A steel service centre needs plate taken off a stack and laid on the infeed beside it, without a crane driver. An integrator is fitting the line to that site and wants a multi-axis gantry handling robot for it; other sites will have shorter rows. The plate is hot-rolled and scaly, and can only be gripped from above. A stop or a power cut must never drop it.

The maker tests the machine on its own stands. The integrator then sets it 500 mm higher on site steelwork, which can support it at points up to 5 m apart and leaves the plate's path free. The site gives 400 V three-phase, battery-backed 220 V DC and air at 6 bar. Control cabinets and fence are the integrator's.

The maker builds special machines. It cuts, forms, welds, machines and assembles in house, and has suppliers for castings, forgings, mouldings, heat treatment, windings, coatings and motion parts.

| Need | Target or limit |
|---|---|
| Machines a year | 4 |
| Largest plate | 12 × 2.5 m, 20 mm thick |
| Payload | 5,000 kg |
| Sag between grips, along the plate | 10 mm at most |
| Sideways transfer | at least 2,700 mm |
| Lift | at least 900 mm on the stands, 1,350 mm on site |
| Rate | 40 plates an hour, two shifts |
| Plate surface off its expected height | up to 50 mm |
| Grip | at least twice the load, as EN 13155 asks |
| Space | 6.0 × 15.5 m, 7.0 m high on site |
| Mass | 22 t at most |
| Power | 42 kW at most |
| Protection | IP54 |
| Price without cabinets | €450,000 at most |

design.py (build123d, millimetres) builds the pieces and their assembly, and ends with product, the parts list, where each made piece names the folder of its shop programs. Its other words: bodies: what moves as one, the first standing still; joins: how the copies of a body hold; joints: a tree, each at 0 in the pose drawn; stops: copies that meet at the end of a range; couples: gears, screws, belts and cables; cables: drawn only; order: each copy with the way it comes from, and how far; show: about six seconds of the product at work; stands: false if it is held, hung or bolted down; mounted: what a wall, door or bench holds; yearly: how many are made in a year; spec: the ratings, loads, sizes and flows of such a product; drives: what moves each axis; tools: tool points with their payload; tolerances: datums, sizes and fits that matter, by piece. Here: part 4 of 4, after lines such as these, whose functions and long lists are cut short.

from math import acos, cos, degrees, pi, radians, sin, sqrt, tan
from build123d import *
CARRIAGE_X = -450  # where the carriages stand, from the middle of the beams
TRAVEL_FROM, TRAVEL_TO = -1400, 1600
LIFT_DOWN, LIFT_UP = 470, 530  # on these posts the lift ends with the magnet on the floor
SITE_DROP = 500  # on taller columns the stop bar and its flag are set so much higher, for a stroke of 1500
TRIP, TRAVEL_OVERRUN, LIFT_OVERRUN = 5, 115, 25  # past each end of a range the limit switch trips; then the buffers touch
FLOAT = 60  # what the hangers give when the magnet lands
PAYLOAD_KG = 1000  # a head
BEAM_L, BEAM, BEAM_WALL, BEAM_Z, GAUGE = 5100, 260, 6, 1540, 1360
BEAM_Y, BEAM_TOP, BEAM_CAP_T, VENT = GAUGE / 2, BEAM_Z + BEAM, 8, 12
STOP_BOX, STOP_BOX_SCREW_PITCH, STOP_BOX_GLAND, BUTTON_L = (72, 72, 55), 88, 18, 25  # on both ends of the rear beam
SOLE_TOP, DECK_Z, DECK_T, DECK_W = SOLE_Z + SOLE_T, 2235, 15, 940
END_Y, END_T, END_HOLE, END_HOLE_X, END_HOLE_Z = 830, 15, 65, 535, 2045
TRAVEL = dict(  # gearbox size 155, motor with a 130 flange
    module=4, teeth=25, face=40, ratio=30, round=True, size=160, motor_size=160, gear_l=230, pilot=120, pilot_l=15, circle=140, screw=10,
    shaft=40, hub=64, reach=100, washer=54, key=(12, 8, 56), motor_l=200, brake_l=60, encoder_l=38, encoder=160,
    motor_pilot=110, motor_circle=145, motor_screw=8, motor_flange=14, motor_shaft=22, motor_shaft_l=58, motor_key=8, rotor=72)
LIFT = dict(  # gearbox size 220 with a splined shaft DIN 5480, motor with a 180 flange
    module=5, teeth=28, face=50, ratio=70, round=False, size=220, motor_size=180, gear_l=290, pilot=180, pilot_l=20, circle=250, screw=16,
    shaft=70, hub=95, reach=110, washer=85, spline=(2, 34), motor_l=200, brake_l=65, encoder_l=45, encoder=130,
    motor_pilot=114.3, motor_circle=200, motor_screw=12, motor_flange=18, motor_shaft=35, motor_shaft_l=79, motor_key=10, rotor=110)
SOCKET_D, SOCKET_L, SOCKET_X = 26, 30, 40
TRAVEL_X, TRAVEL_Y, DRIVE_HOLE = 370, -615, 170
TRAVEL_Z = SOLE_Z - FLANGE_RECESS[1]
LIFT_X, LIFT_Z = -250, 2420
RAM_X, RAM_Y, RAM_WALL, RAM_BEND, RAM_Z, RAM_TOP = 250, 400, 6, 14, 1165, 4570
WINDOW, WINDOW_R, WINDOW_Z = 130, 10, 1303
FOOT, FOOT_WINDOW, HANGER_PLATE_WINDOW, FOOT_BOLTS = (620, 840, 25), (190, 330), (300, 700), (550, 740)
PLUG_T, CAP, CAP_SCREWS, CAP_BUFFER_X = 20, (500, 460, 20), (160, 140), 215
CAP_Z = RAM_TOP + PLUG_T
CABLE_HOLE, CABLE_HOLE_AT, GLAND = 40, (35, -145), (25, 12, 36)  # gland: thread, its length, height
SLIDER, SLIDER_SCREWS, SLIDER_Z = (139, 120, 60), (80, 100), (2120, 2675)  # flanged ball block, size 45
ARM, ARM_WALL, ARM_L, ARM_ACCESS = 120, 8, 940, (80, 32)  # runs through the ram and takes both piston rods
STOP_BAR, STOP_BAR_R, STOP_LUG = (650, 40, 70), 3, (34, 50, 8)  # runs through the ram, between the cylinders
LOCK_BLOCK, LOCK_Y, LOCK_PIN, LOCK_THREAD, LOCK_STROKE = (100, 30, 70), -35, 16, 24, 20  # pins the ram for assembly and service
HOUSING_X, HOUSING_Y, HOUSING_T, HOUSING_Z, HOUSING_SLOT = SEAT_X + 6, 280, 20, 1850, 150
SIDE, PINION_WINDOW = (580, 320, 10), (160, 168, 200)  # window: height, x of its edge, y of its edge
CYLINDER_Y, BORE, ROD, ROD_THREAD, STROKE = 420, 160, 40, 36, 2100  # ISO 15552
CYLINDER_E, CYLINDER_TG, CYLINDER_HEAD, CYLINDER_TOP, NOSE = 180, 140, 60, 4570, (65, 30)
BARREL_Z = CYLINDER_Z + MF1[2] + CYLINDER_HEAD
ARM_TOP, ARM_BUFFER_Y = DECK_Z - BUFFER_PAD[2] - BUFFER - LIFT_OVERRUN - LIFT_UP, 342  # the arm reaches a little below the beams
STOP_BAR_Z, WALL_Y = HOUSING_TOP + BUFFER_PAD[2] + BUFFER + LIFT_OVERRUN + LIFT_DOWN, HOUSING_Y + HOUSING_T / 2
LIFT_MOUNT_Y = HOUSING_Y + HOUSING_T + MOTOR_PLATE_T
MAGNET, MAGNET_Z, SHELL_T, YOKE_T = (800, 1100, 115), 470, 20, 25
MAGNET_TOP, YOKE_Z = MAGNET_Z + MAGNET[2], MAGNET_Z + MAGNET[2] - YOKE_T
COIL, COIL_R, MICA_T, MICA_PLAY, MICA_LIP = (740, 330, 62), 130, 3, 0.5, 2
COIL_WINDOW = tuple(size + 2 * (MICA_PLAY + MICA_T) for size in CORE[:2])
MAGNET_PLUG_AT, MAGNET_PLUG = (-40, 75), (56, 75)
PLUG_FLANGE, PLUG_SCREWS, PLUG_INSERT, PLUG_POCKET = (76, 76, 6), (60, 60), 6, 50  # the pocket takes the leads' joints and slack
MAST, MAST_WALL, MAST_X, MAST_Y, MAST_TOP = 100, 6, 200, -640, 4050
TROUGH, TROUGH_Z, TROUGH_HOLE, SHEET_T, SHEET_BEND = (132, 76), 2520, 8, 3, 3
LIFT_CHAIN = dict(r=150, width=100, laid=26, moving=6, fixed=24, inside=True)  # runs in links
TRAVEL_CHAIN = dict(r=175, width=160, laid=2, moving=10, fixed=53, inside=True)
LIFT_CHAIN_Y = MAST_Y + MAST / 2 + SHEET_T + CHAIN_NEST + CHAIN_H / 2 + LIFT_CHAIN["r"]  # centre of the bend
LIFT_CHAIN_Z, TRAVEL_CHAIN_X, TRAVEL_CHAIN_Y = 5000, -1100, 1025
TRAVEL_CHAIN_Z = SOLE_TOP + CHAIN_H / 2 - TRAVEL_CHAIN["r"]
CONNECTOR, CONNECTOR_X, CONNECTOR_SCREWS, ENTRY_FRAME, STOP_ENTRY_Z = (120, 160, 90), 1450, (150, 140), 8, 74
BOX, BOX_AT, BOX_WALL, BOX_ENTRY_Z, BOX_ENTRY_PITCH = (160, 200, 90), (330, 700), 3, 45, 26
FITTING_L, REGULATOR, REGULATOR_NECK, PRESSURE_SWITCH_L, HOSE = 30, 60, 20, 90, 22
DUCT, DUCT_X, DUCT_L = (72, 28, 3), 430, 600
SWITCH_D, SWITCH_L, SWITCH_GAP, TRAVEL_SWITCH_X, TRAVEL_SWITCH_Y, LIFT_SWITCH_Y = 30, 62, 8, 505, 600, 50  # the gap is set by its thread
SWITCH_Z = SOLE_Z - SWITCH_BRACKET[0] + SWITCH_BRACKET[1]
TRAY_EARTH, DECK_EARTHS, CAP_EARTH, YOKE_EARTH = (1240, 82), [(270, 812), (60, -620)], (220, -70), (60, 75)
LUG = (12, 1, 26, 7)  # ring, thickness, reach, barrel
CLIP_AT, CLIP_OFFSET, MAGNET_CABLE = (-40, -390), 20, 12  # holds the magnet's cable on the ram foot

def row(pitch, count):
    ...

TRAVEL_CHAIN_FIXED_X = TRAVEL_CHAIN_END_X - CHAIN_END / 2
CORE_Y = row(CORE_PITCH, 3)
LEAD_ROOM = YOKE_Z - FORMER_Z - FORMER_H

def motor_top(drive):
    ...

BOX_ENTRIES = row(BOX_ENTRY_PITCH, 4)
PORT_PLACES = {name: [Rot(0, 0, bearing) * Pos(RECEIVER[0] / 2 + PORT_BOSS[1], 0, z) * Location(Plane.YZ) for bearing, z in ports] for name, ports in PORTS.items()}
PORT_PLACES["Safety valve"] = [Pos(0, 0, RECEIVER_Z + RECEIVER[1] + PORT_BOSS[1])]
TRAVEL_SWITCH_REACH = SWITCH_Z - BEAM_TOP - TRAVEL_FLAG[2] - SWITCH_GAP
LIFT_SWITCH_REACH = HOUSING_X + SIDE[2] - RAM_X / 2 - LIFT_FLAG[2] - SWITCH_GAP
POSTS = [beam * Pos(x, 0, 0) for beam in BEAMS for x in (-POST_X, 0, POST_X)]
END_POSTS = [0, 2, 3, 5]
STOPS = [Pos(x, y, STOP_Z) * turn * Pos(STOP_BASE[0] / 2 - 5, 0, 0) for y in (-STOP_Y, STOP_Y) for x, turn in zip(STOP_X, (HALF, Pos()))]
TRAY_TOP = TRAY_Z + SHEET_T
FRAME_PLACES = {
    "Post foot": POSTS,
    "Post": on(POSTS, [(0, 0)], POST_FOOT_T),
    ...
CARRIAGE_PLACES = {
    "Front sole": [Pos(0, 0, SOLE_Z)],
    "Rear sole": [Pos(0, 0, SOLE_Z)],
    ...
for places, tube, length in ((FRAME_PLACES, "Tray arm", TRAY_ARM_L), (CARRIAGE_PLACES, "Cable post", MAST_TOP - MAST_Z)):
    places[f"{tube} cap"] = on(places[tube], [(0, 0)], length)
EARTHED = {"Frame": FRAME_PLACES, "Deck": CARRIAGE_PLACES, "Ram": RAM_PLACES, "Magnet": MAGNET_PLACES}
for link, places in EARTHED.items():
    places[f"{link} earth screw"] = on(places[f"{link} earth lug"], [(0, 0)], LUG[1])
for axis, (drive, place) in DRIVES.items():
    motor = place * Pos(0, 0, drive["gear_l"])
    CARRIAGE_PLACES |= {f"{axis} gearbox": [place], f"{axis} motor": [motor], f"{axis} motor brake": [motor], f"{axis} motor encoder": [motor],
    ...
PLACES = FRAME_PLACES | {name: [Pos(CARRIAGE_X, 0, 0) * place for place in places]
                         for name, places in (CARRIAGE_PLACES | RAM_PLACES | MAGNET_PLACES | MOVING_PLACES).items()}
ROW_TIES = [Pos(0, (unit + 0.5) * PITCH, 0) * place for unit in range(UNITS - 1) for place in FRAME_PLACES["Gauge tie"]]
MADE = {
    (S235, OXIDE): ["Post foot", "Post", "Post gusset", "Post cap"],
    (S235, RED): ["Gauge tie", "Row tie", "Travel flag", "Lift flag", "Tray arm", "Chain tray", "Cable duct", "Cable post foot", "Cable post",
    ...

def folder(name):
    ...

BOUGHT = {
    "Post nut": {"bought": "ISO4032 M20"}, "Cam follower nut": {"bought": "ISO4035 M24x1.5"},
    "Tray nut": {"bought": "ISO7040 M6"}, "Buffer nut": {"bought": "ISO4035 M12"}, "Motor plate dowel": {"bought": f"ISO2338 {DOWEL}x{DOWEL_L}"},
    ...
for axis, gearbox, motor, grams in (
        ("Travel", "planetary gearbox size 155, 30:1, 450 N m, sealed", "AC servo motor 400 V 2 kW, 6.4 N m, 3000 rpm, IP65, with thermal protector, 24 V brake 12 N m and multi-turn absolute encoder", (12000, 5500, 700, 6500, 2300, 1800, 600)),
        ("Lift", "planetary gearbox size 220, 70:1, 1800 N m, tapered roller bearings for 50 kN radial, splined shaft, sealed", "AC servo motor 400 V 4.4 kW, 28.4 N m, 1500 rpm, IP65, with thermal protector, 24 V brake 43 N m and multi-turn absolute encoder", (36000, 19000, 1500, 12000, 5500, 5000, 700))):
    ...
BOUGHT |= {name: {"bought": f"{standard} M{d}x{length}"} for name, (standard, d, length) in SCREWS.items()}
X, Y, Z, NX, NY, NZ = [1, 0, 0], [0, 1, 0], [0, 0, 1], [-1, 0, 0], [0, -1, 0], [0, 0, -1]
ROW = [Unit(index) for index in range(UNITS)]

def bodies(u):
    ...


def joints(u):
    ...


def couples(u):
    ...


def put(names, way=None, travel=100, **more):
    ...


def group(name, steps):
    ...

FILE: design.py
def build(u):
    """The order of assembly of one unit, and the joins that it makes."""
    joins = []

    def weld(names, to, way, travel=100):
        """MAG fillet welds: each of these copies to each of those."""
        names, to = ([n] if isinstance(n, str) else n for n in (names, to))
        joins.extend([name, other, "weld"] for name in names for other in to)
        return put(names, way, travel)

    def own_way(name, ks=None, travel=100, sign=1):
        """Each copy comes along its own axis; those that come the same way go in one step."""
        ways = {}
        for k in range(len(PLACES[name])) if ks is None else ks:
            ways.setdefault(tuple(sign * v for v in u.way(name, k)), []).append(u.one(name, k))
        return [put(names, list(way), travel) for way, names in ways.items()]

    def aside(name, steps, way=None, travel=100):
        return [group(u.name(name), steps), put("@" + u.name(name), way, travel)]

    def caps(tube):
        return [weld(u.one(f"{tube} cap", k), name, u.way(tube, k), 30) for k, name in enumerate(u.all(tube))]

    def outward(name, k):
        """The way that a gusset points."""
        return [round(v) for v in Plane(PLACES[name][k]).x_dir]

    def drive_steps(axis):
        toward = u.way(f"{axis} gearbox")
        back = [-v for v in toward]
        return [put(u.all(f"{axis} gearbox", f"{axis} gearbox output", f"{axis} gearbox input"), toward, 150), *own_way(f"{axis} gearbox screw"),
                *[put(u.all("Travel key"), outward("Travel key", 0), 30)] * (axis == "Travel"), put(u.all(f"{axis} pinion"), back, 120),
                put(u.all(f"{axis} pinion washer"), back, 30), *own_way(f"{axis} pinion screw"),
                put(u.all(*[f"{axis} motor{part}" for part in ("", " rotor", " brake", " encoder")]), toward, 120), *own_way(f"{axis} motor screw", travel=330)]

    steps = []

    # posts
    for k in range(len(POSTS)):
        foot, post = u.one("Post foot", k), u.one("Post", k)
        gussets = [weld(u.share("Post gusset", END_POSTS.index(k), 4), [foot, post], Z, 300)] if k in END_POSTS else []
        steps += aside(f"post {'abcdef'[k]}", [put(foot), weld(post, foot, Z), *gussets, weld(u.one("Post cap", k), post, Z)], Z)

    # track beams: each is welded, stress-relieved, and milled and tapped along its pads
    for k, side in enumerate(("front", "rear")):
        beam, shoes, gussets = u.one("Track beam", k), [u.one("Middle shoe", k), *u.share("End shoe", k, 2)], u.share("Beam gusset", k, 2)
        first = k * len(gussets)
        joins += [[name, shoes[0 if i < 4 else 1 if i % 4 > 1 else 2], "weld"] for i, name in enumerate(gussets)]
        weldment = [put(beam), weld(u.share("Lifting sleeve", k, 2), beam, Y, 300), *[weld(u.one("Beam cap", i), beam, u.way("Beam cap", i)) for i in (2 * k, 2 * k + 1)],
                    weld(shoes, beam, NZ), *[weld(gussets[i::2], beam, outward("Beam gusset", first + i)) for i in (0, 1)],
                    weld([*u.share("Stop pad", k, 2), *u.all("Travel flag") * k], beam, Z),
                    *[weld(pad, beam, Z) for pad in u.share("Rail pad", k, 2) + u.all("Rack pad") * (1 - k)]]
        if k:
            weldment += [weld(u.all("Tray arm"), beam, Y), *caps("Tray arm"), *[weld(u.one("Chain tray", i), u.all("Tray arm")[i:i + 2], Z) for i in (0, 1)]]
        steps += aside(f"{side} beam", weldment, Z, 300)
    steps += [put(u.all("Gauge tie"), Z, 300)]
    fixing = [put(u.all("Post bolt"), Z), put(u.all("Post nut"), NZ),
              put(u.all("Track rail"), Z), put(u.all("Rail screw"), Z), put(u.all("Travel rack"), Z), put(u.all("Travel rack screw"), Z)]
    for k in range(len(STOPS)):
        base, face = u.one("Stop base", k), u.one("Stop face", k)
        fixing += aside(f"end stop {'abcd'[k]}", [put(base), weld(face, base, Z), weld(u.one("Stop gusset", k), [base, face], outward("Stop gusset", k))], Z)
    fixing += [put(u.all("Stop screw"), Z, 250), *own_way("Travel buffer"), put(u.all("Base connector"), Z),
               *own_way("Stop button box"), *own_way("Stop box screw"), *own_way("Emergency stop button")]

    # carriage with its travel drive
    soles, walls, ends, deck = u.all("Front sole", "Rear sole"), u.all("Carriage wall"), u.all("End plate"), u.one("Deck")
    carriage = [put(soles[0]), weld(ends[0], soles[0], Z), weld(walls, [soles[0], ends[0]], Z, 300), weld(soles[1], walls, NZ), weld(ends[1], [soles[1], *walls], Y)]
    for k in (0, 1):
        carriage += [weld(u.one("Carriage web", k), [soles[k], *walls], Z, 300), weld(u.share("Carriage rib", k, 2), [soles[k], ends[k]], outward("Carriage rib", 2 * k)),
                     weld(u.all("Striker")[1 - k::2], walls[k], u.way("Striker", 1 - k))]
    carriage += [weld(u.all("Switch bracket"), soles[1], NZ), weld(deck, walls + ends, Z), weld(u.all("Cable duct"), deck, Z),
                 *aside("travel drive", [put(u.all("Drive flange")), *drive_steps("Travel")], NZ, 600), put(u.all("Drive flange screw"), Z, 400)]
    moving = aside("carriage frame", carriage, Z, 300)
    for k, inward in enumerate((Y, NY)):
        for i, place in enumerate(("first", "last", "middle")):
            rollers, name, outside = [5 * k + i] + [5 * k + 3 + i] * (i < 2), f"{('front', 'rear')[k]} {place}", [-v for v in inward]
            block = u.one("End roller block", 2 * k + i) if i < 2 else u.one("Middle roller block", k)
            moving += aside(f"{name} block", [put(block), *[put([u.one("Cam follower stud", j), u.one("Cam follower ring", j)], inward) for j in rollers],
                                              *own_way("Cam follower nut", rollers)], outside, 150)
    for k, way in enumerate((NY, NX, NY, X)):
        block, stud, ring = (u.one(piece, k) for piece in ("Side roller block", "Side follower stud", "Side follower ring"))
        moving += aside(f"side block {'abcd'[k]}", [put(block), put([stud, ring], NZ)], way, 250)
    moving += [put(u.all("Roller block screw"), Z), put(u.all("Rail scraper")[1:3], X), put(u.all("Rail scraper")[::3], NX), *own_way("Scraper screw"), put(u.all("Travel limit switch"), Z, 450)]

    # Ram and guide housing make the tower; each is stress-relieved before its seats are machined. The lock pin holds the one in the other until the drive is on.
    halves, foot = u.all("Ram half"), u.one("Ram foot")
    ram = [put(halves[0]), weld(halves[1], halves[0], Y), weld(foot, halves, NZ), weld(u.all("Ram plug"), halves, Z)]
    for k, name in enumerate(u.all("Foot gusset")):
        ram.append(weld(name, [foot, halves[PLACES["Foot gusset"][k].position.Y > 0]], outward("Foot gusset", k)))
    for piece in ("Guide pad", "Lock block", "Rack bar"):
        ram += [weld(name, halves[PLACES[piece][k].position.Y > 0], u.way(piece, k)) for k, name in enumerate(u.all(piece))]
    ram += [weld(u.all("Rod arm"), halves, NY, ARM_L), *[weld(cap, u.all("Rod arm"), way, 30) for cap, way in zip(u.all("Rod arm cap"), (NY, Y))]]
    ram += [put([u.one("Profile rail", k), *u.share("Ball block", k, 4)], u.way("Profile rail", k)) for k in range(4)]
    covered = [k for k, place in enumerate(PLACES["Profile rail screw"]) if any(abs(place.position.Z - z) < SLIDER[0] / 2 + 10 for z in SLIDER_Z)]
    ram += own_way("Profile rail screw", [k for k in range(len(PLACES["Profile rail screw"])) if k not in covered])
    ram += [step | {"aside": {block: [0, 0, 200] for block in u.all("Ball block")}} for step in own_way("Profile rail screw", covered)]
    ram += [put(u.all("Lift rack"), Y), put(u.all("Lift rack screw"), Y), put(u.all("Lift rack dowel"), Y),
            put(u.all("Lift flag"), X), put(u.all("Flag screw"), X), put(u.all("Lift buffer")[:2], Z), put(u.all("Buffer nut"), NZ, 200), put(u.all("Hanger plate"), NZ), put(u.all("Hanger plate screw"), Z)]
    base, faces, sides = u.one("Housing base"), u.all("Front wall", "Rear wall"), u.all("Left wall", "Right wall")
    housing = [put(base), weld(faces, base, Z, 450), weld(sides[0], [base, *faces], NX), weld(sides[1], [base, *faces], X),
               *[weld(u.share("Housing gusset", k, 2), [base, sides[k]], way) for k, way in enumerate((NX, X))], weld(u.all("Cylinder seat"), base, Z),
               *[weld(pad, wall, Z) for pad, wall in zip(u.all("Buffer pad"), faces)], weld(u.all("Buffer pad")[2:], base, NZ)]
    stop_bar = u.one("Stop bar")
    tower = [*aside("ram weldment", ram), *aside("housing", housing, Z, 2900), *own_way("Seat shim"), *own_way("Block plate"), *own_way("Lock plate"),
             *own_way("Block plate screw"), *own_way("Ball block screw"), put(u.all("Lock plunger", "Lock pin"), X),
             *aside("stop bar", [put(stop_bar), weld(u.all("Stop bar lug"), stop_bar, Z)], NY, STOP_BAR[0]), *own_way("Stop bar screw"),
             put(u.all("Ram cap"), Z), put(u.all("Ram cap screw"), Z), put(u.all("Lift buffer")[2:], NZ), put(u.all("Chain bracket"), Z),
             put(u.all("Chain bracket screw"), Z), put(u.all("Lift limit switch"), X)]
    moving += [*aside("tower", tower, Z, 1400), put(u.all("Housing bolt"), Z), put(u.all("Housing dowel"), Z)]
    # The dowel holes of the housing and of the lift rack are reamed through both pieces once these are set.
    joins += [[dowel, other, "press"] for name, other in (("Housing dowel", base), ("Lift rack dowel", u.one("Rack bar"))) for dowel in u.all(name)]
    for k in (0, 1):
        parts = [u.one(f"Balancer {part}", k) for part in ("cylinder head", "cylinder barrel", "cylinder cap", "piston rod")]
        moving += aside(f"{('front', 'rear')[k]} cylinder", [put(parts), put(u.one("Rod nut", k), NZ), put(u.one("Rod cushion", k), NZ)], Z, 1300)
    # The rod is held above the arm, and a socket runs its lock nut up from below until the cushion is barely pressed, so that the rod finds its own line.
    under_arm = u.all("Rod seat washer"), u.all("Rod ball washer"), u.all("Rod lock nut")
    moving += [put(u.all("Cylinder screw"), Z), *[put(names, path=[[0, 0, -170], [900, 0, 0]]) for names in under_arm]]
    # The lift drive slides in from the side, behind the rear cylinder. Its dowels are m6 in H7, with retaining compound.
    # A fitter reams their holes through plate and wall once the mesh is set.
    moving += [*aside("lift drive", [put(u.all("Motor plate")), *drive_steps("Lift")], NX, 900), put(u.all("Motor plate screw"), Y, 200), put(u.all("Motor plate dowel"), Y, 200)]
    joins += [[dowel, u.one("Motor plate"), "press"] for dowel in u.all("Motor plate dowel")]
    mast_foot, mast = u.all("Cable post foot", "Cable post")
    moving += [*aside("cable post", [put(mast_foot), weld(mast, mast_foot, Z), *caps("Cable post"), weld(u.all("Cable post gusset"), [mast_foot, mast], NX),
                                     weld(u.all("Chain trough"), mast, Y)], NY, 300),
               put(u.all("Cable post screw"), Z)]

    # Magnet: shell and cores are welded and their pole faces milled in one plane. The coils go in from below, with their leads drawn through the socket's pocket,
    # and the guard is welded in. Resin fills it through that pocket up to the yoke, while the air leaves by the load rings' holes; then the socket is wired and screwed on.
    yoke, longs, cores, shorts = u.one("Magnet yoke"), u.all("Long pole"), u.all("Magnet core"), u.all("Short pole")
    magnet = [put(yoke), weld(longs[0], yoke, X), weld(longs[1], yoke, NX), *[weld(pole, [yoke, *longs], way) for pole, way in zip(shorts, (NY, Y))],
              weld(cores, yoke, NZ, 150), *[put([u.one("Coil former", k), u.one("Magnet coil", k)], NZ, 150) for k in range(len(cores))],
              weld(u.all("Magnet guard"), longs + shorts + cores, NZ), put(u.all("Potting"), in_place="poured"), put(u.all("Magnet plug"), Z), put(u.all("Plug screw"), Z)]
    for ring, chain, eye in zip(u.all("Load ring"), u.all("Hanger chain"), u.all("Hanger eye bolt")):
        magnet.append(put([ring, chain, eye], Z))
        joins += [[chain, ring, "linked"], [chain, eye, "linked"]]
    joins += [[u.one("Potting"), other, "glue"] for other in u.all("Magnet yoke", "Magnet guard", "Magnet coil", "Coil former")]
    moving += [*aside("magnet head", magnet, NZ, 200),
               *[put(u.share(name, k, 2), path=[[0, 0, 80], [side * 900, 0, 0]]) for name in ("Hanger nut", "Hanger lock nut") for k, side in enumerate((-1, 1))]]

    # cable ways and air
    joins.append([u.one("Input module"), u.one("Terminal rail"), "snap"])
    moving += [put(u.all("Travel chain run", "Travel chain loop"), path=[[0, 0, 80], [-600, 0, 0], [0, 600, 0]]), put(u.all("Tray screw", "Ear screw"), Z),
               put(u.all("Lift chain run", "Lift chain loop"), Z, 2200), put(u.all("Trough screw"), path=[[0, 100, 0], [800, 0, 0]]), *own_way("Chain end screw", travel=60),
               put(u.all("Terminal box", "Terminal rail"), Z), put(u.all("Deck screw"), Z), put(u.all("Input module"), Z),
               put(u.all("Air receiver"), Z, 2600), put(u.all("Receiver screw"), Z, 1700),
               *[put(name, list(Plane(place).z_dir), 40) for piece in PORT_PLACES for name, place in zip(u.all(piece), PLACES[piece])],
               put(u.all("Terminal box lid"), Z), put(u.all("Lid screw"), Z), put(u.all("Cable gland", "Cable clip"), Z), put(u.all("Clip screw"), Z),
               *[put(u.all(f"{link} earth {part}"), Z, 250) for link in EARTHED for part in ("lug", "screw")], put(u.all("Tray nut"), NZ)]
    return steps, fixing + moving, joins


BUILT = [build(u) for u in ROW]
ROW_TIE_NAMES = [f"Row tie-{k + 1}" for k in range(len(ROW_TIES))]

def cables(u):
    frame = lambda x, y, z, way: ["frame", u.point(x, y, z, moving=False), way]
    car, ram, magnet = ((lambda x, y, z, way, body=body: [u.name(body), u.point(x, y, z), way]) for body in ("carriage", "ram", "magnet"))
    lanes = [TRAVEL_CHAIN_Y + y for y in row(17.5, 8)]
    r, bend_x, entry_z, duct_z = TRAVEL_CHAIN["r"], TRAVEL_CHAIN_X - CARRIAGE_X, DECK_Z + BOX_ENTRY_Z, DECK_Z + 15
    entries, entry_x = [BOX_AT[0] + x for x in BOX_ENTRIES], CONNECTOR_X - CONNECTOR[0] / 2 - ENTRY_FRAME

    def feed(lane, rise):
        """From the base connector through the travel chain, and up behind the carriage at this x."""
        y, low, high = lanes[lane], TRAVEL_CHAIN_Z - r, TRAVEL_CHAIN_Z + r
        return [frame(entry_x, y, low, NX), frame(TRAVEL_CHAIN_FIXED_X, y, low, NX), car(bend_x, y, low, NX),
                car(bend_x - r, y, TRAVEL_CHAIN_Z, Z), car(bend_x, y, high, X), car(rise - 90, y, high, X), car(rise, y, high + 90, Z)]

    def over_edge(lane, x, y):
        """Up over the end plate and forward to y."""
        return [*feed(lane, x), car(x, lanes[lane], entry_z - 90, Z), car(x, lanes[lane] - 90, entry_z, NY), car(x, y, entry_z, NY)]

    def to_lift_motor(lane, rise, side):
        y, z = LIFT_MOUNT_Y + LIFT["gear_l"] + motor_top(LIFT) + SOCKET_L, LIFT_Z + side * SOCKET_X
        return [*feed(lane, rise), car(rise, lanes[lane] + 40, z - 140, Z), car(LIFT_X + 130, y + 130, z, NX), car(LIFT_X, y, z, NY)]

    def to_travel_motor(lane, x, side):
        socket, z = TRAVEL_X + side * SOCKET_X, TRAVEL_Z + TRAVEL["gear_l"] + motor_top(TRAVEL) + SOCKET_L
        return [*over_edge(lane, x, BOX_AT[1]), car(x, DUCT_L / 2, duct_z, NY), car(x, -DUCT_L / 2 - 80, duct_z, NY), car(x, TRAVEL_Y + 140, duct_z + 100, Z),
                car((x + socket) / 2, TRAVEL_Y + 120, z, Z), car(socket, TRAVEL_Y + 60, z + 60, NY), car(socket, TRAVEL_Y, z, NZ)]

    def into_box(k):
        return [car(entries[k], BOX_AT[1] - BOX[1] / 2 - 25, entry_z, Y), car(entries[k], BOX_AT[1] - 35, entry_z, Y)]

    def port(name, k, x, z):
        """A point on what is screwed into the receiver."""
        return (CARRIAGE_PLACES[name][k] * Pos(x, 0, z)).position

    port_x, port_z, hose_x = CYLINDER_E / 2 + 25, BARREL_Z - CYLINDER_HEAD / 2, DUCT_X - 21
    inlet, sensor = port("Air regulator", 0, -REGULATOR / 2 - FITTING_L, REGULATOR_NECK + REGULATOR / 2), port("Pressure switch", 0, 0, PRESSURE_SWITCH_L)
    low_port, high_port = (port("Hose fitting", k, 0, FITTING_L) for k in (0, 1))
    end_x, button_x, button_z = BEAM_L / 2, BEAM_L / 2 + STOP_BOX[2] / 2, BEAM_Z + BEAM / 2
    up_y, down_y = LIFT_CHAIN_Y - LIFT_CHAIN["r"], LIFT_CHAIN_Y + LIFT_CHAIN["r"]
    cap_z, clip_x, clip_z = CAP_Z + CAP[2], CLIP_AT[0] + CLIP_OFFSET, RAM_Z + MAGNET_CABLE / 2 + 3.5
    bend = 3.5 * MAGNET_CABLE

    def through_lift_chain(x):
        return [ram(x, up_y, LIFT_CHAIN_Z - 900, Z), ram(x, up_y, LIFT_CHAIN_Z, Z), ram(x, LIFT_CHAIN_Y, LIFT_CHAIN_Z + LIFT_CHAIN["r"], Y), ram(x, down_y, LIFT_CHAIN_Z, NZ),
                ram(x, down_y, cap_z + 72, NZ), ram(x, down_y + bend, cap_z + 30, Y)]

    magnet_lead = [
        car(entries[3], BOX_AT[1] - 35, entry_z, NY), car(entries[3], BOX_AT[1] - BOX[1] / 2 - 25, entry_z, NY), car(DUCT_X - 3, DUCT_L / 2 + 120, duct_z, NY),
        car(DUCT_X - 3, -DUCT_L / 2 - 60, duct_z, NY), car(MAST_X + 120, up_y + 70, DECK_Z + 130, [-1, -0.6, 0.7]), car(MAST_X, up_y, TROUGH_Z - 30, Z),
        *through_lift_chain(MAST_X), ram(MAST_X, CABLE_HOLE_AT[1] - bend, cap_z + 30, Y), ram(MAST_X - bend, CABLE_HOLE_AT[1], cap_z + 30, NX),
        ram(MAST_X - 2 * bend, CABLE_HOLE_AT[1], cap_z + 72, Z), ram(CABLE_HOLE_AT[0] + 40, CABLE_HOLE_AT[1], cap_z + 112, NX),
        ram(*CABLE_HOLE_AT, cap_z + 72, NZ), ram(*CABLE_HOLE_AT, RAM_TOP - 100, NZ), ram(85, CABLE_HOLE_AT[1], STOP_BAR_Z + SITE_DROP + 200, NZ),
        ram(85, CABLE_HOLE_AT[1], ARM_TOP - ARM - 20, NZ), ram(0, -RAM_Y / 2, WINDOW_Z, NY),
        ram(clip_x, CLIP_AT[1] + 30, clip_z, NY), ram(clip_x, -FOOT[1] / 2, clip_z, NY), ram(clip_x, -FOOT[1] / 2 - 45, clip_z - 45, NZ), ram(-140, -FOOT[1] / 2 + 40, RAM_Z - 280, [0, 0.6, -1]),
        magnet(MAGNET_PLUG_AT[0], MAGNET_PLUG_AT[1] - 90, MAGNET_TOP + MAGNET_PLUG[1] + 90, Y), magnet(*MAGNET_PLUG_AT, MAGNET_TOP + MAGNET_PLUG[1], NZ)]
    lug, lug_z, (in_x, in_y), (out_x, out_y) = LUG[2], LUG[3] / 2, *DECK_EARTHS
    earths = [
        [frame(entry_x, lanes[7], TRAVEL_CHAIN_Z - r + 12, NX), frame(entry_x - 50, TRAVEL_CHAIN_Y + TRAY_EARTH[1], TRAY_TOP + 25, [-1, 0, -0.6]),
         frame(TRAY_EARTH[0] + lug, TRAVEL_CHAIN_Y + TRAY_EARTH[1], TRAY_TOP + lug_z, NX)],
        [*over_edge(7, in_x, END_Y + 120), car(in_x, END_Y + END_T + 15, DECK_Z + lug_z + 2, NY), car(in_x, in_y + lug, DECK_Z + lug_z, NY)],
        [car(out_x, out_y + lug, DECK_Z + lug_z, Y), car(out_x + 40, up_y - 12, DECK_Z + 55, [1, 0, 1]), car(CAP_EARTH[0], up_y - 12, DECK_Z + 170, Z),
         *through_lift_chain(CAP_EARTH[0]), ram(CAP_EARTH[0], CAP_EARTH[1] - lug, cap_z + lug_z, Y)],
        [magnet(MAGNET_PLUG_AT[0] + PLUG_FLANGE[0] / 2, MAGNET_PLUG_AT[1], MAGNET_TOP + lug_z, X), magnet(YOKE_EARTH[0] - lug, YOKE_EARTH[1], MAGNET_TOP + lug_z, X)]]
    # The coil leads lie in the resin, clear of mica and yoke and of each other: from the socket through the three coils in series, and back.
    (plug_x, plug_y), contact_z, outer, inner = MAGNET_PLUG_AT, MAGNET_TOP - PLUG_INSERT, COIL[0] / 2 - 20, COIL_WINDOW[0] / 2 + 20
    lead = lambda x, y, way: magnet(x, y, YOKE_Z - LEAD_ROOM / 2, way)
    coil_leads = [
        [magnet(plug_x - 6, plug_y - 8, contact_z, NZ), lead(plug_x - 6, plug_y + 10, Y), lead(plug_x - 6, CORE_Y[2] - COIL[1] / 2 + 15, Y)],
        [lead(-inner, CORE_Y[2], NY), lead(-outer, CORE_Y[1], NY)],
        [lead(-inner, CORE_Y[1], NY), lead(-outer, CORE_Y[0], NY)],
        [lead(inner, CORE_Y[0], Y), lead(inner, CORE_Y[1], Y), lead(inner - plug_y, plug_y, NX), lead(plug_x + 20, plug_y, NX), magnet(plug_x + 2, plug_y, contact_z, Z)]]
    # The two stop buttons are in series: one cable runs inside the rear beam, the other along it to the base connector.
    stop_leads = [
        [frame(side * x, BEAM_Y, z, X) for side in (-1, 1) for x, z in ((end_x - 400, BEAM_Z + 12), (end_x - 20, button_z), (end_x + STOP_BOX[2] - BUTTON_L, button_z))[::side]],
        [frame(button_x, BEAM_Y, button_z - STOP_BOX[1] / 2 - STOP_BOX_GLAND, NZ), frame(button_x, BEAM_Y + 45, BEAM_Z + 35, Y), frame(button_x, BEAM_Y + 160, button_z - 30, Y),
         frame(end_x - 20, BEAM_Y + 210, button_z - 30, NX), frame(CONNECTOR_X + 40, BEAM_Y + 210, TRAY_TOP + STOP_ENTRY_Z, NX),
         frame(CONNECTOR_X, TRAVEL_CHAIN_Y - CONNECTOR[1] / 2 - STOP_BOX_GLAND, TRAY_TOP + STOP_ENTRY_Z, Y)]]

    black, grey, blue = "black rubber", "light grey plastic", "blue plastic"
    runs = [
        (15, black, to_lift_motor(0, 80, -1)), (8, black, to_lift_motor(1, 105, 1)),
        (16, blue, [*feed(2, inlet.X + 85), car(inlet.X + 85, inlet.Y + 20, inlet.Z - 90, Z), car(*inlet, NX)]),
        (9, grey, over_edge(3, entries[1], BOX_AT[1] + 35)), (12, grey, over_edge(4, entries[3], BOX_AT[1] + 35)),
        (12, black, to_travel_motor(5, DUCT_X + 10, -1)), (8, black, to_travel_motor(6, DUCT_X + 23, 1)),
        *[(5, "#9acd32 plastic", earth) for earth in earths],
        (MAGNET_CABLE, grey, magnet_lead), *[(4, "red plastic", points) for points in coil_leads], *[(7, black, points) for points in stop_leads],
        (HOSE, blue, [car(*low_port, [1, -1, 0]), car(low_port.X + 28, CYLINDER_Y + 55, port_z + 55, [-0.3, -1, -0.7]), car(port_x, CYLINDER_Y, port_z, NX)]),
        (HOSE, blue, [car(*high_port, [1, -1, 0]), car(hose_x - 30, CYLINDER_Y + 10, port_z + 30, [0.4, -0.6, -1]), car(hose_x, DUCT_L / 2 - 60, duct_z, NY), car(hose_x, -DUCT_L / 2, duct_z, NY),
                      car(hose_x - 140, -CYLINDER_Y, port_z, NX), car(port_x, -CYLINDER_Y, port_z, NX)]),
        (5, black, [car(*sensor, Y), car(sensor.X + 120, sensor.Y + 50, sensor.Z - 20, X), car(entries[2], sensor.Y, sensor.Z - 200, NZ), car(entries[2], BOX_AT[1] + BOX[1] / 2 + 25, entry_z, NY),
                    car(entries[2], BOX_AT[1] + 35, entry_z, NY)]),
        (5, black, [car(HOUSING_X + SIDE[2] + SWITCH_L + 30 - LIFT_SWITCH_REACH, LIFT_SWITCH_Y, LIFT_Z, X), car(360, 160, LIFT_Z - 40, Y), *into_box(1)]),
        (5, black, [car(TRAVEL_SWITCH_X, TRAVEL_SWITCH_Y, SWITCH_Z + SWITCH_L + 30 - TRAVEL_SWITCH_REACH, Z), car(TRAVEL_SWITCH_X, TRAVEL_SWITCH_Y, SOLE_TOP + 30, Z),
                    car(TRAVEL_SWITCH_X, TRAVEL_SWITCH_Y - 60, DECK_Z, Z), car(430, 500, entry_z + 30, NX), *into_box(2)])]
    return [{"d": d, "finish": finish, "through": points} for d, finish, points in runs]


def each(joint, value):
    return {u.name(joint): value for u in ROW}


product = {
    "name": "Five-tower gantry robot with lifting magnets for steel plate",
    "yearly": 4,
    "pieces": {name: {"folder": folder(name), "material": material, "finish": finish} for (material, finish), names in MADE.items() for name in names} | BOUGHT,
    "bodies": {"frame": [name for u in ROW for name in u.all(*FRAME_PLACES)] + ROW_TIE_NAMES} | {name: found for u in ROW for name, found in bodies(u).items()},
    "joins": [join for _, _, joins in BUILT for join in joins],
    "joints": [joint for u in ROW for joint in joints(u)],
    "couples": [couple for u in ROW for couple in couples(u)],
    # A limit switch trips 110 before a travel buffer, and the carriage needs 99 to stop on its brake; on the lift it has 20 and needs 10.
    "stops": [stop for u in ROW for stop in (
        {"joint": u.name("travel"), "at": TRAVEL_FROM - TRAVEL_OVERRUN - CARRIAGE_X, "between": [u.one("Striker", 0), u.one("Travel buffer", 0)]},
        {"joint": u.name("travel"), "at": TRAVEL_TO + TRAVEL_OVERRUN - CARRIAGE_X, "between": [u.one("Striker", 1), u.one("Travel buffer", 1)]},
        {"joint": u.name("lift"), "at": LIFT_UP + LIFT_OVERRUN, "between": [u.one("Lift buffer", 0), u.one("Buffer pad", 2)]},
        {"joint": u.name("lift"), "at": -LIFT_DOWN - LIFT_OVERRUN, "between": [u.one("Lift buffer", 2), u.one("Buffer pad", 0)]},
        *[{"joint": u.name("lock"), "at": end, "between": u.all("Lock pin", "Lock plunger")} for end in (0, LOCK_STROKE)],
        {"joint": u.name("float"), "at": 0, "between": [u.one("Hanger nut"), u.one("Ram foot")]},
        {"joint": u.name("float"), "at": FLOAT, "between": [u.one("Hanger eye bolt"), u.one("Hanger plate")]})],
    # Travel: 6.4 N m x 30 x 0.94 on a pitch radius of 50; the drive allows three times that.
    # Lift: 1680 N m on a pitch radius of 70; the drive allows 2800 N m, which puts 43 kN on the gearbox's bearings. Ram, magnet and payload weigh 22 kN,
    # of which the two cylinders carry 9.4 kN at the top and 14.3 kN at the bottom. The brake holds 43 kN.
    "drives": [drive for u in ROW for drive in (
        {"joint": u.name("travel"), "by": u.all("Travel motor", "Travel motor rotor"), "rated": 3600, "peak": 10800, "speed": 520, "brake": True},
        {"joint": u.name("lift"), "by": u.all("Lift motor", "Lift motor rotor"), "rated": 24000, "peak": 40000, "speed": 155, "brake": True})],
    # Supplies come from the control cabinet, which is left out, to the base connector of each unit:
    #   400 V 3~, 17 A (42 A peak) from the lift's servo drive: lift motor, 4 x 4 mm2, with 24 V 1.3 A for its brake, 2 x 1 mm2
    #   400 V 3~, 8 A (24 A peak) from the travel's servo drive: travel motor, 4 x 1.5 mm2, with 24 V 0.8 A for its brake, 2 x 1 mm2
    #   5 V 0.2 A from each servo drive: its encoder, in a screened cable of its own
    #   220 V DC 10 A from the rectifier, backed by a battery: terminal rail, then the magnet's three coils in series, 3 x 2.5 mm2;
    #       the rectifier has the varistor, reverses the current to let go, and reads the coils' heat from their resistance
    #   24 V 2 A and the fieldbus: input module, which feeds and reads the two limit switches and the pressure switch
    #   air at 6 bar: regulator, which fills the receiver to 2.5 bar with the ram up and then only makes good leaks. The rod sides of both cylinders
    #       breathe into the receiver, 3.8 bar with the ram down. The pressure switch stops the lift under 2 bar; the dump valve drains it, and vents it all for service
    #   earth, 6 mm2: a screw of its own on frame, carriage and ram; the magnet and the motors are earthed through their cables' cores
    # Each supply has its breaker in the cabinet. The machine works inside a fence, whose gates are in the stop circuit; its racks and pinions run open.
    # The ends of the beams stand in the fence's line, so the stop buttons are pressed from outside it. Their two contacts go through the base connector
    # to the safety relay, which takes the torque off all drives and lets the brakes fall; the magnets stay on.
    "cables": [cable for u in ROW for cable in cables(u)],
    "tools": [{"on": u.one("Magnet core", 1), "at": u.point(0, 0, MAGNET_Z), "payload_kg": PAYLOAD_KG} for u in ROW],
    "order": [step for steps, _, _ in BUILT for step in steps] + [put(ROW_TIE_NAMES, Z, 300)] + [step for _, steps, _ in BUILT for step in steps],
    "show": [{"move": each("lift", -430), "seconds": 1}, {"move": each("lift", 500), "seconds": 1.5}, {"move": each("travel", 1900), "seconds": 2},
             {"move": each("lift", -430), "seconds": 1.5}, {"move": each("lift", 0), "seconds": 1}, {"move": each("travel", 0), "seconds": 2}],
    "tolerances": {"together": [["Deck", "Housing base"], ["Rear wall", "Motor plate"]]},
    "stands": False,
    "mounted": [name for u in ROW for name in u.all("Post foot")],
    "spec": {"grams": 17_000_000, "volts": 400, "watts": 42_000, "ip": 54},
}
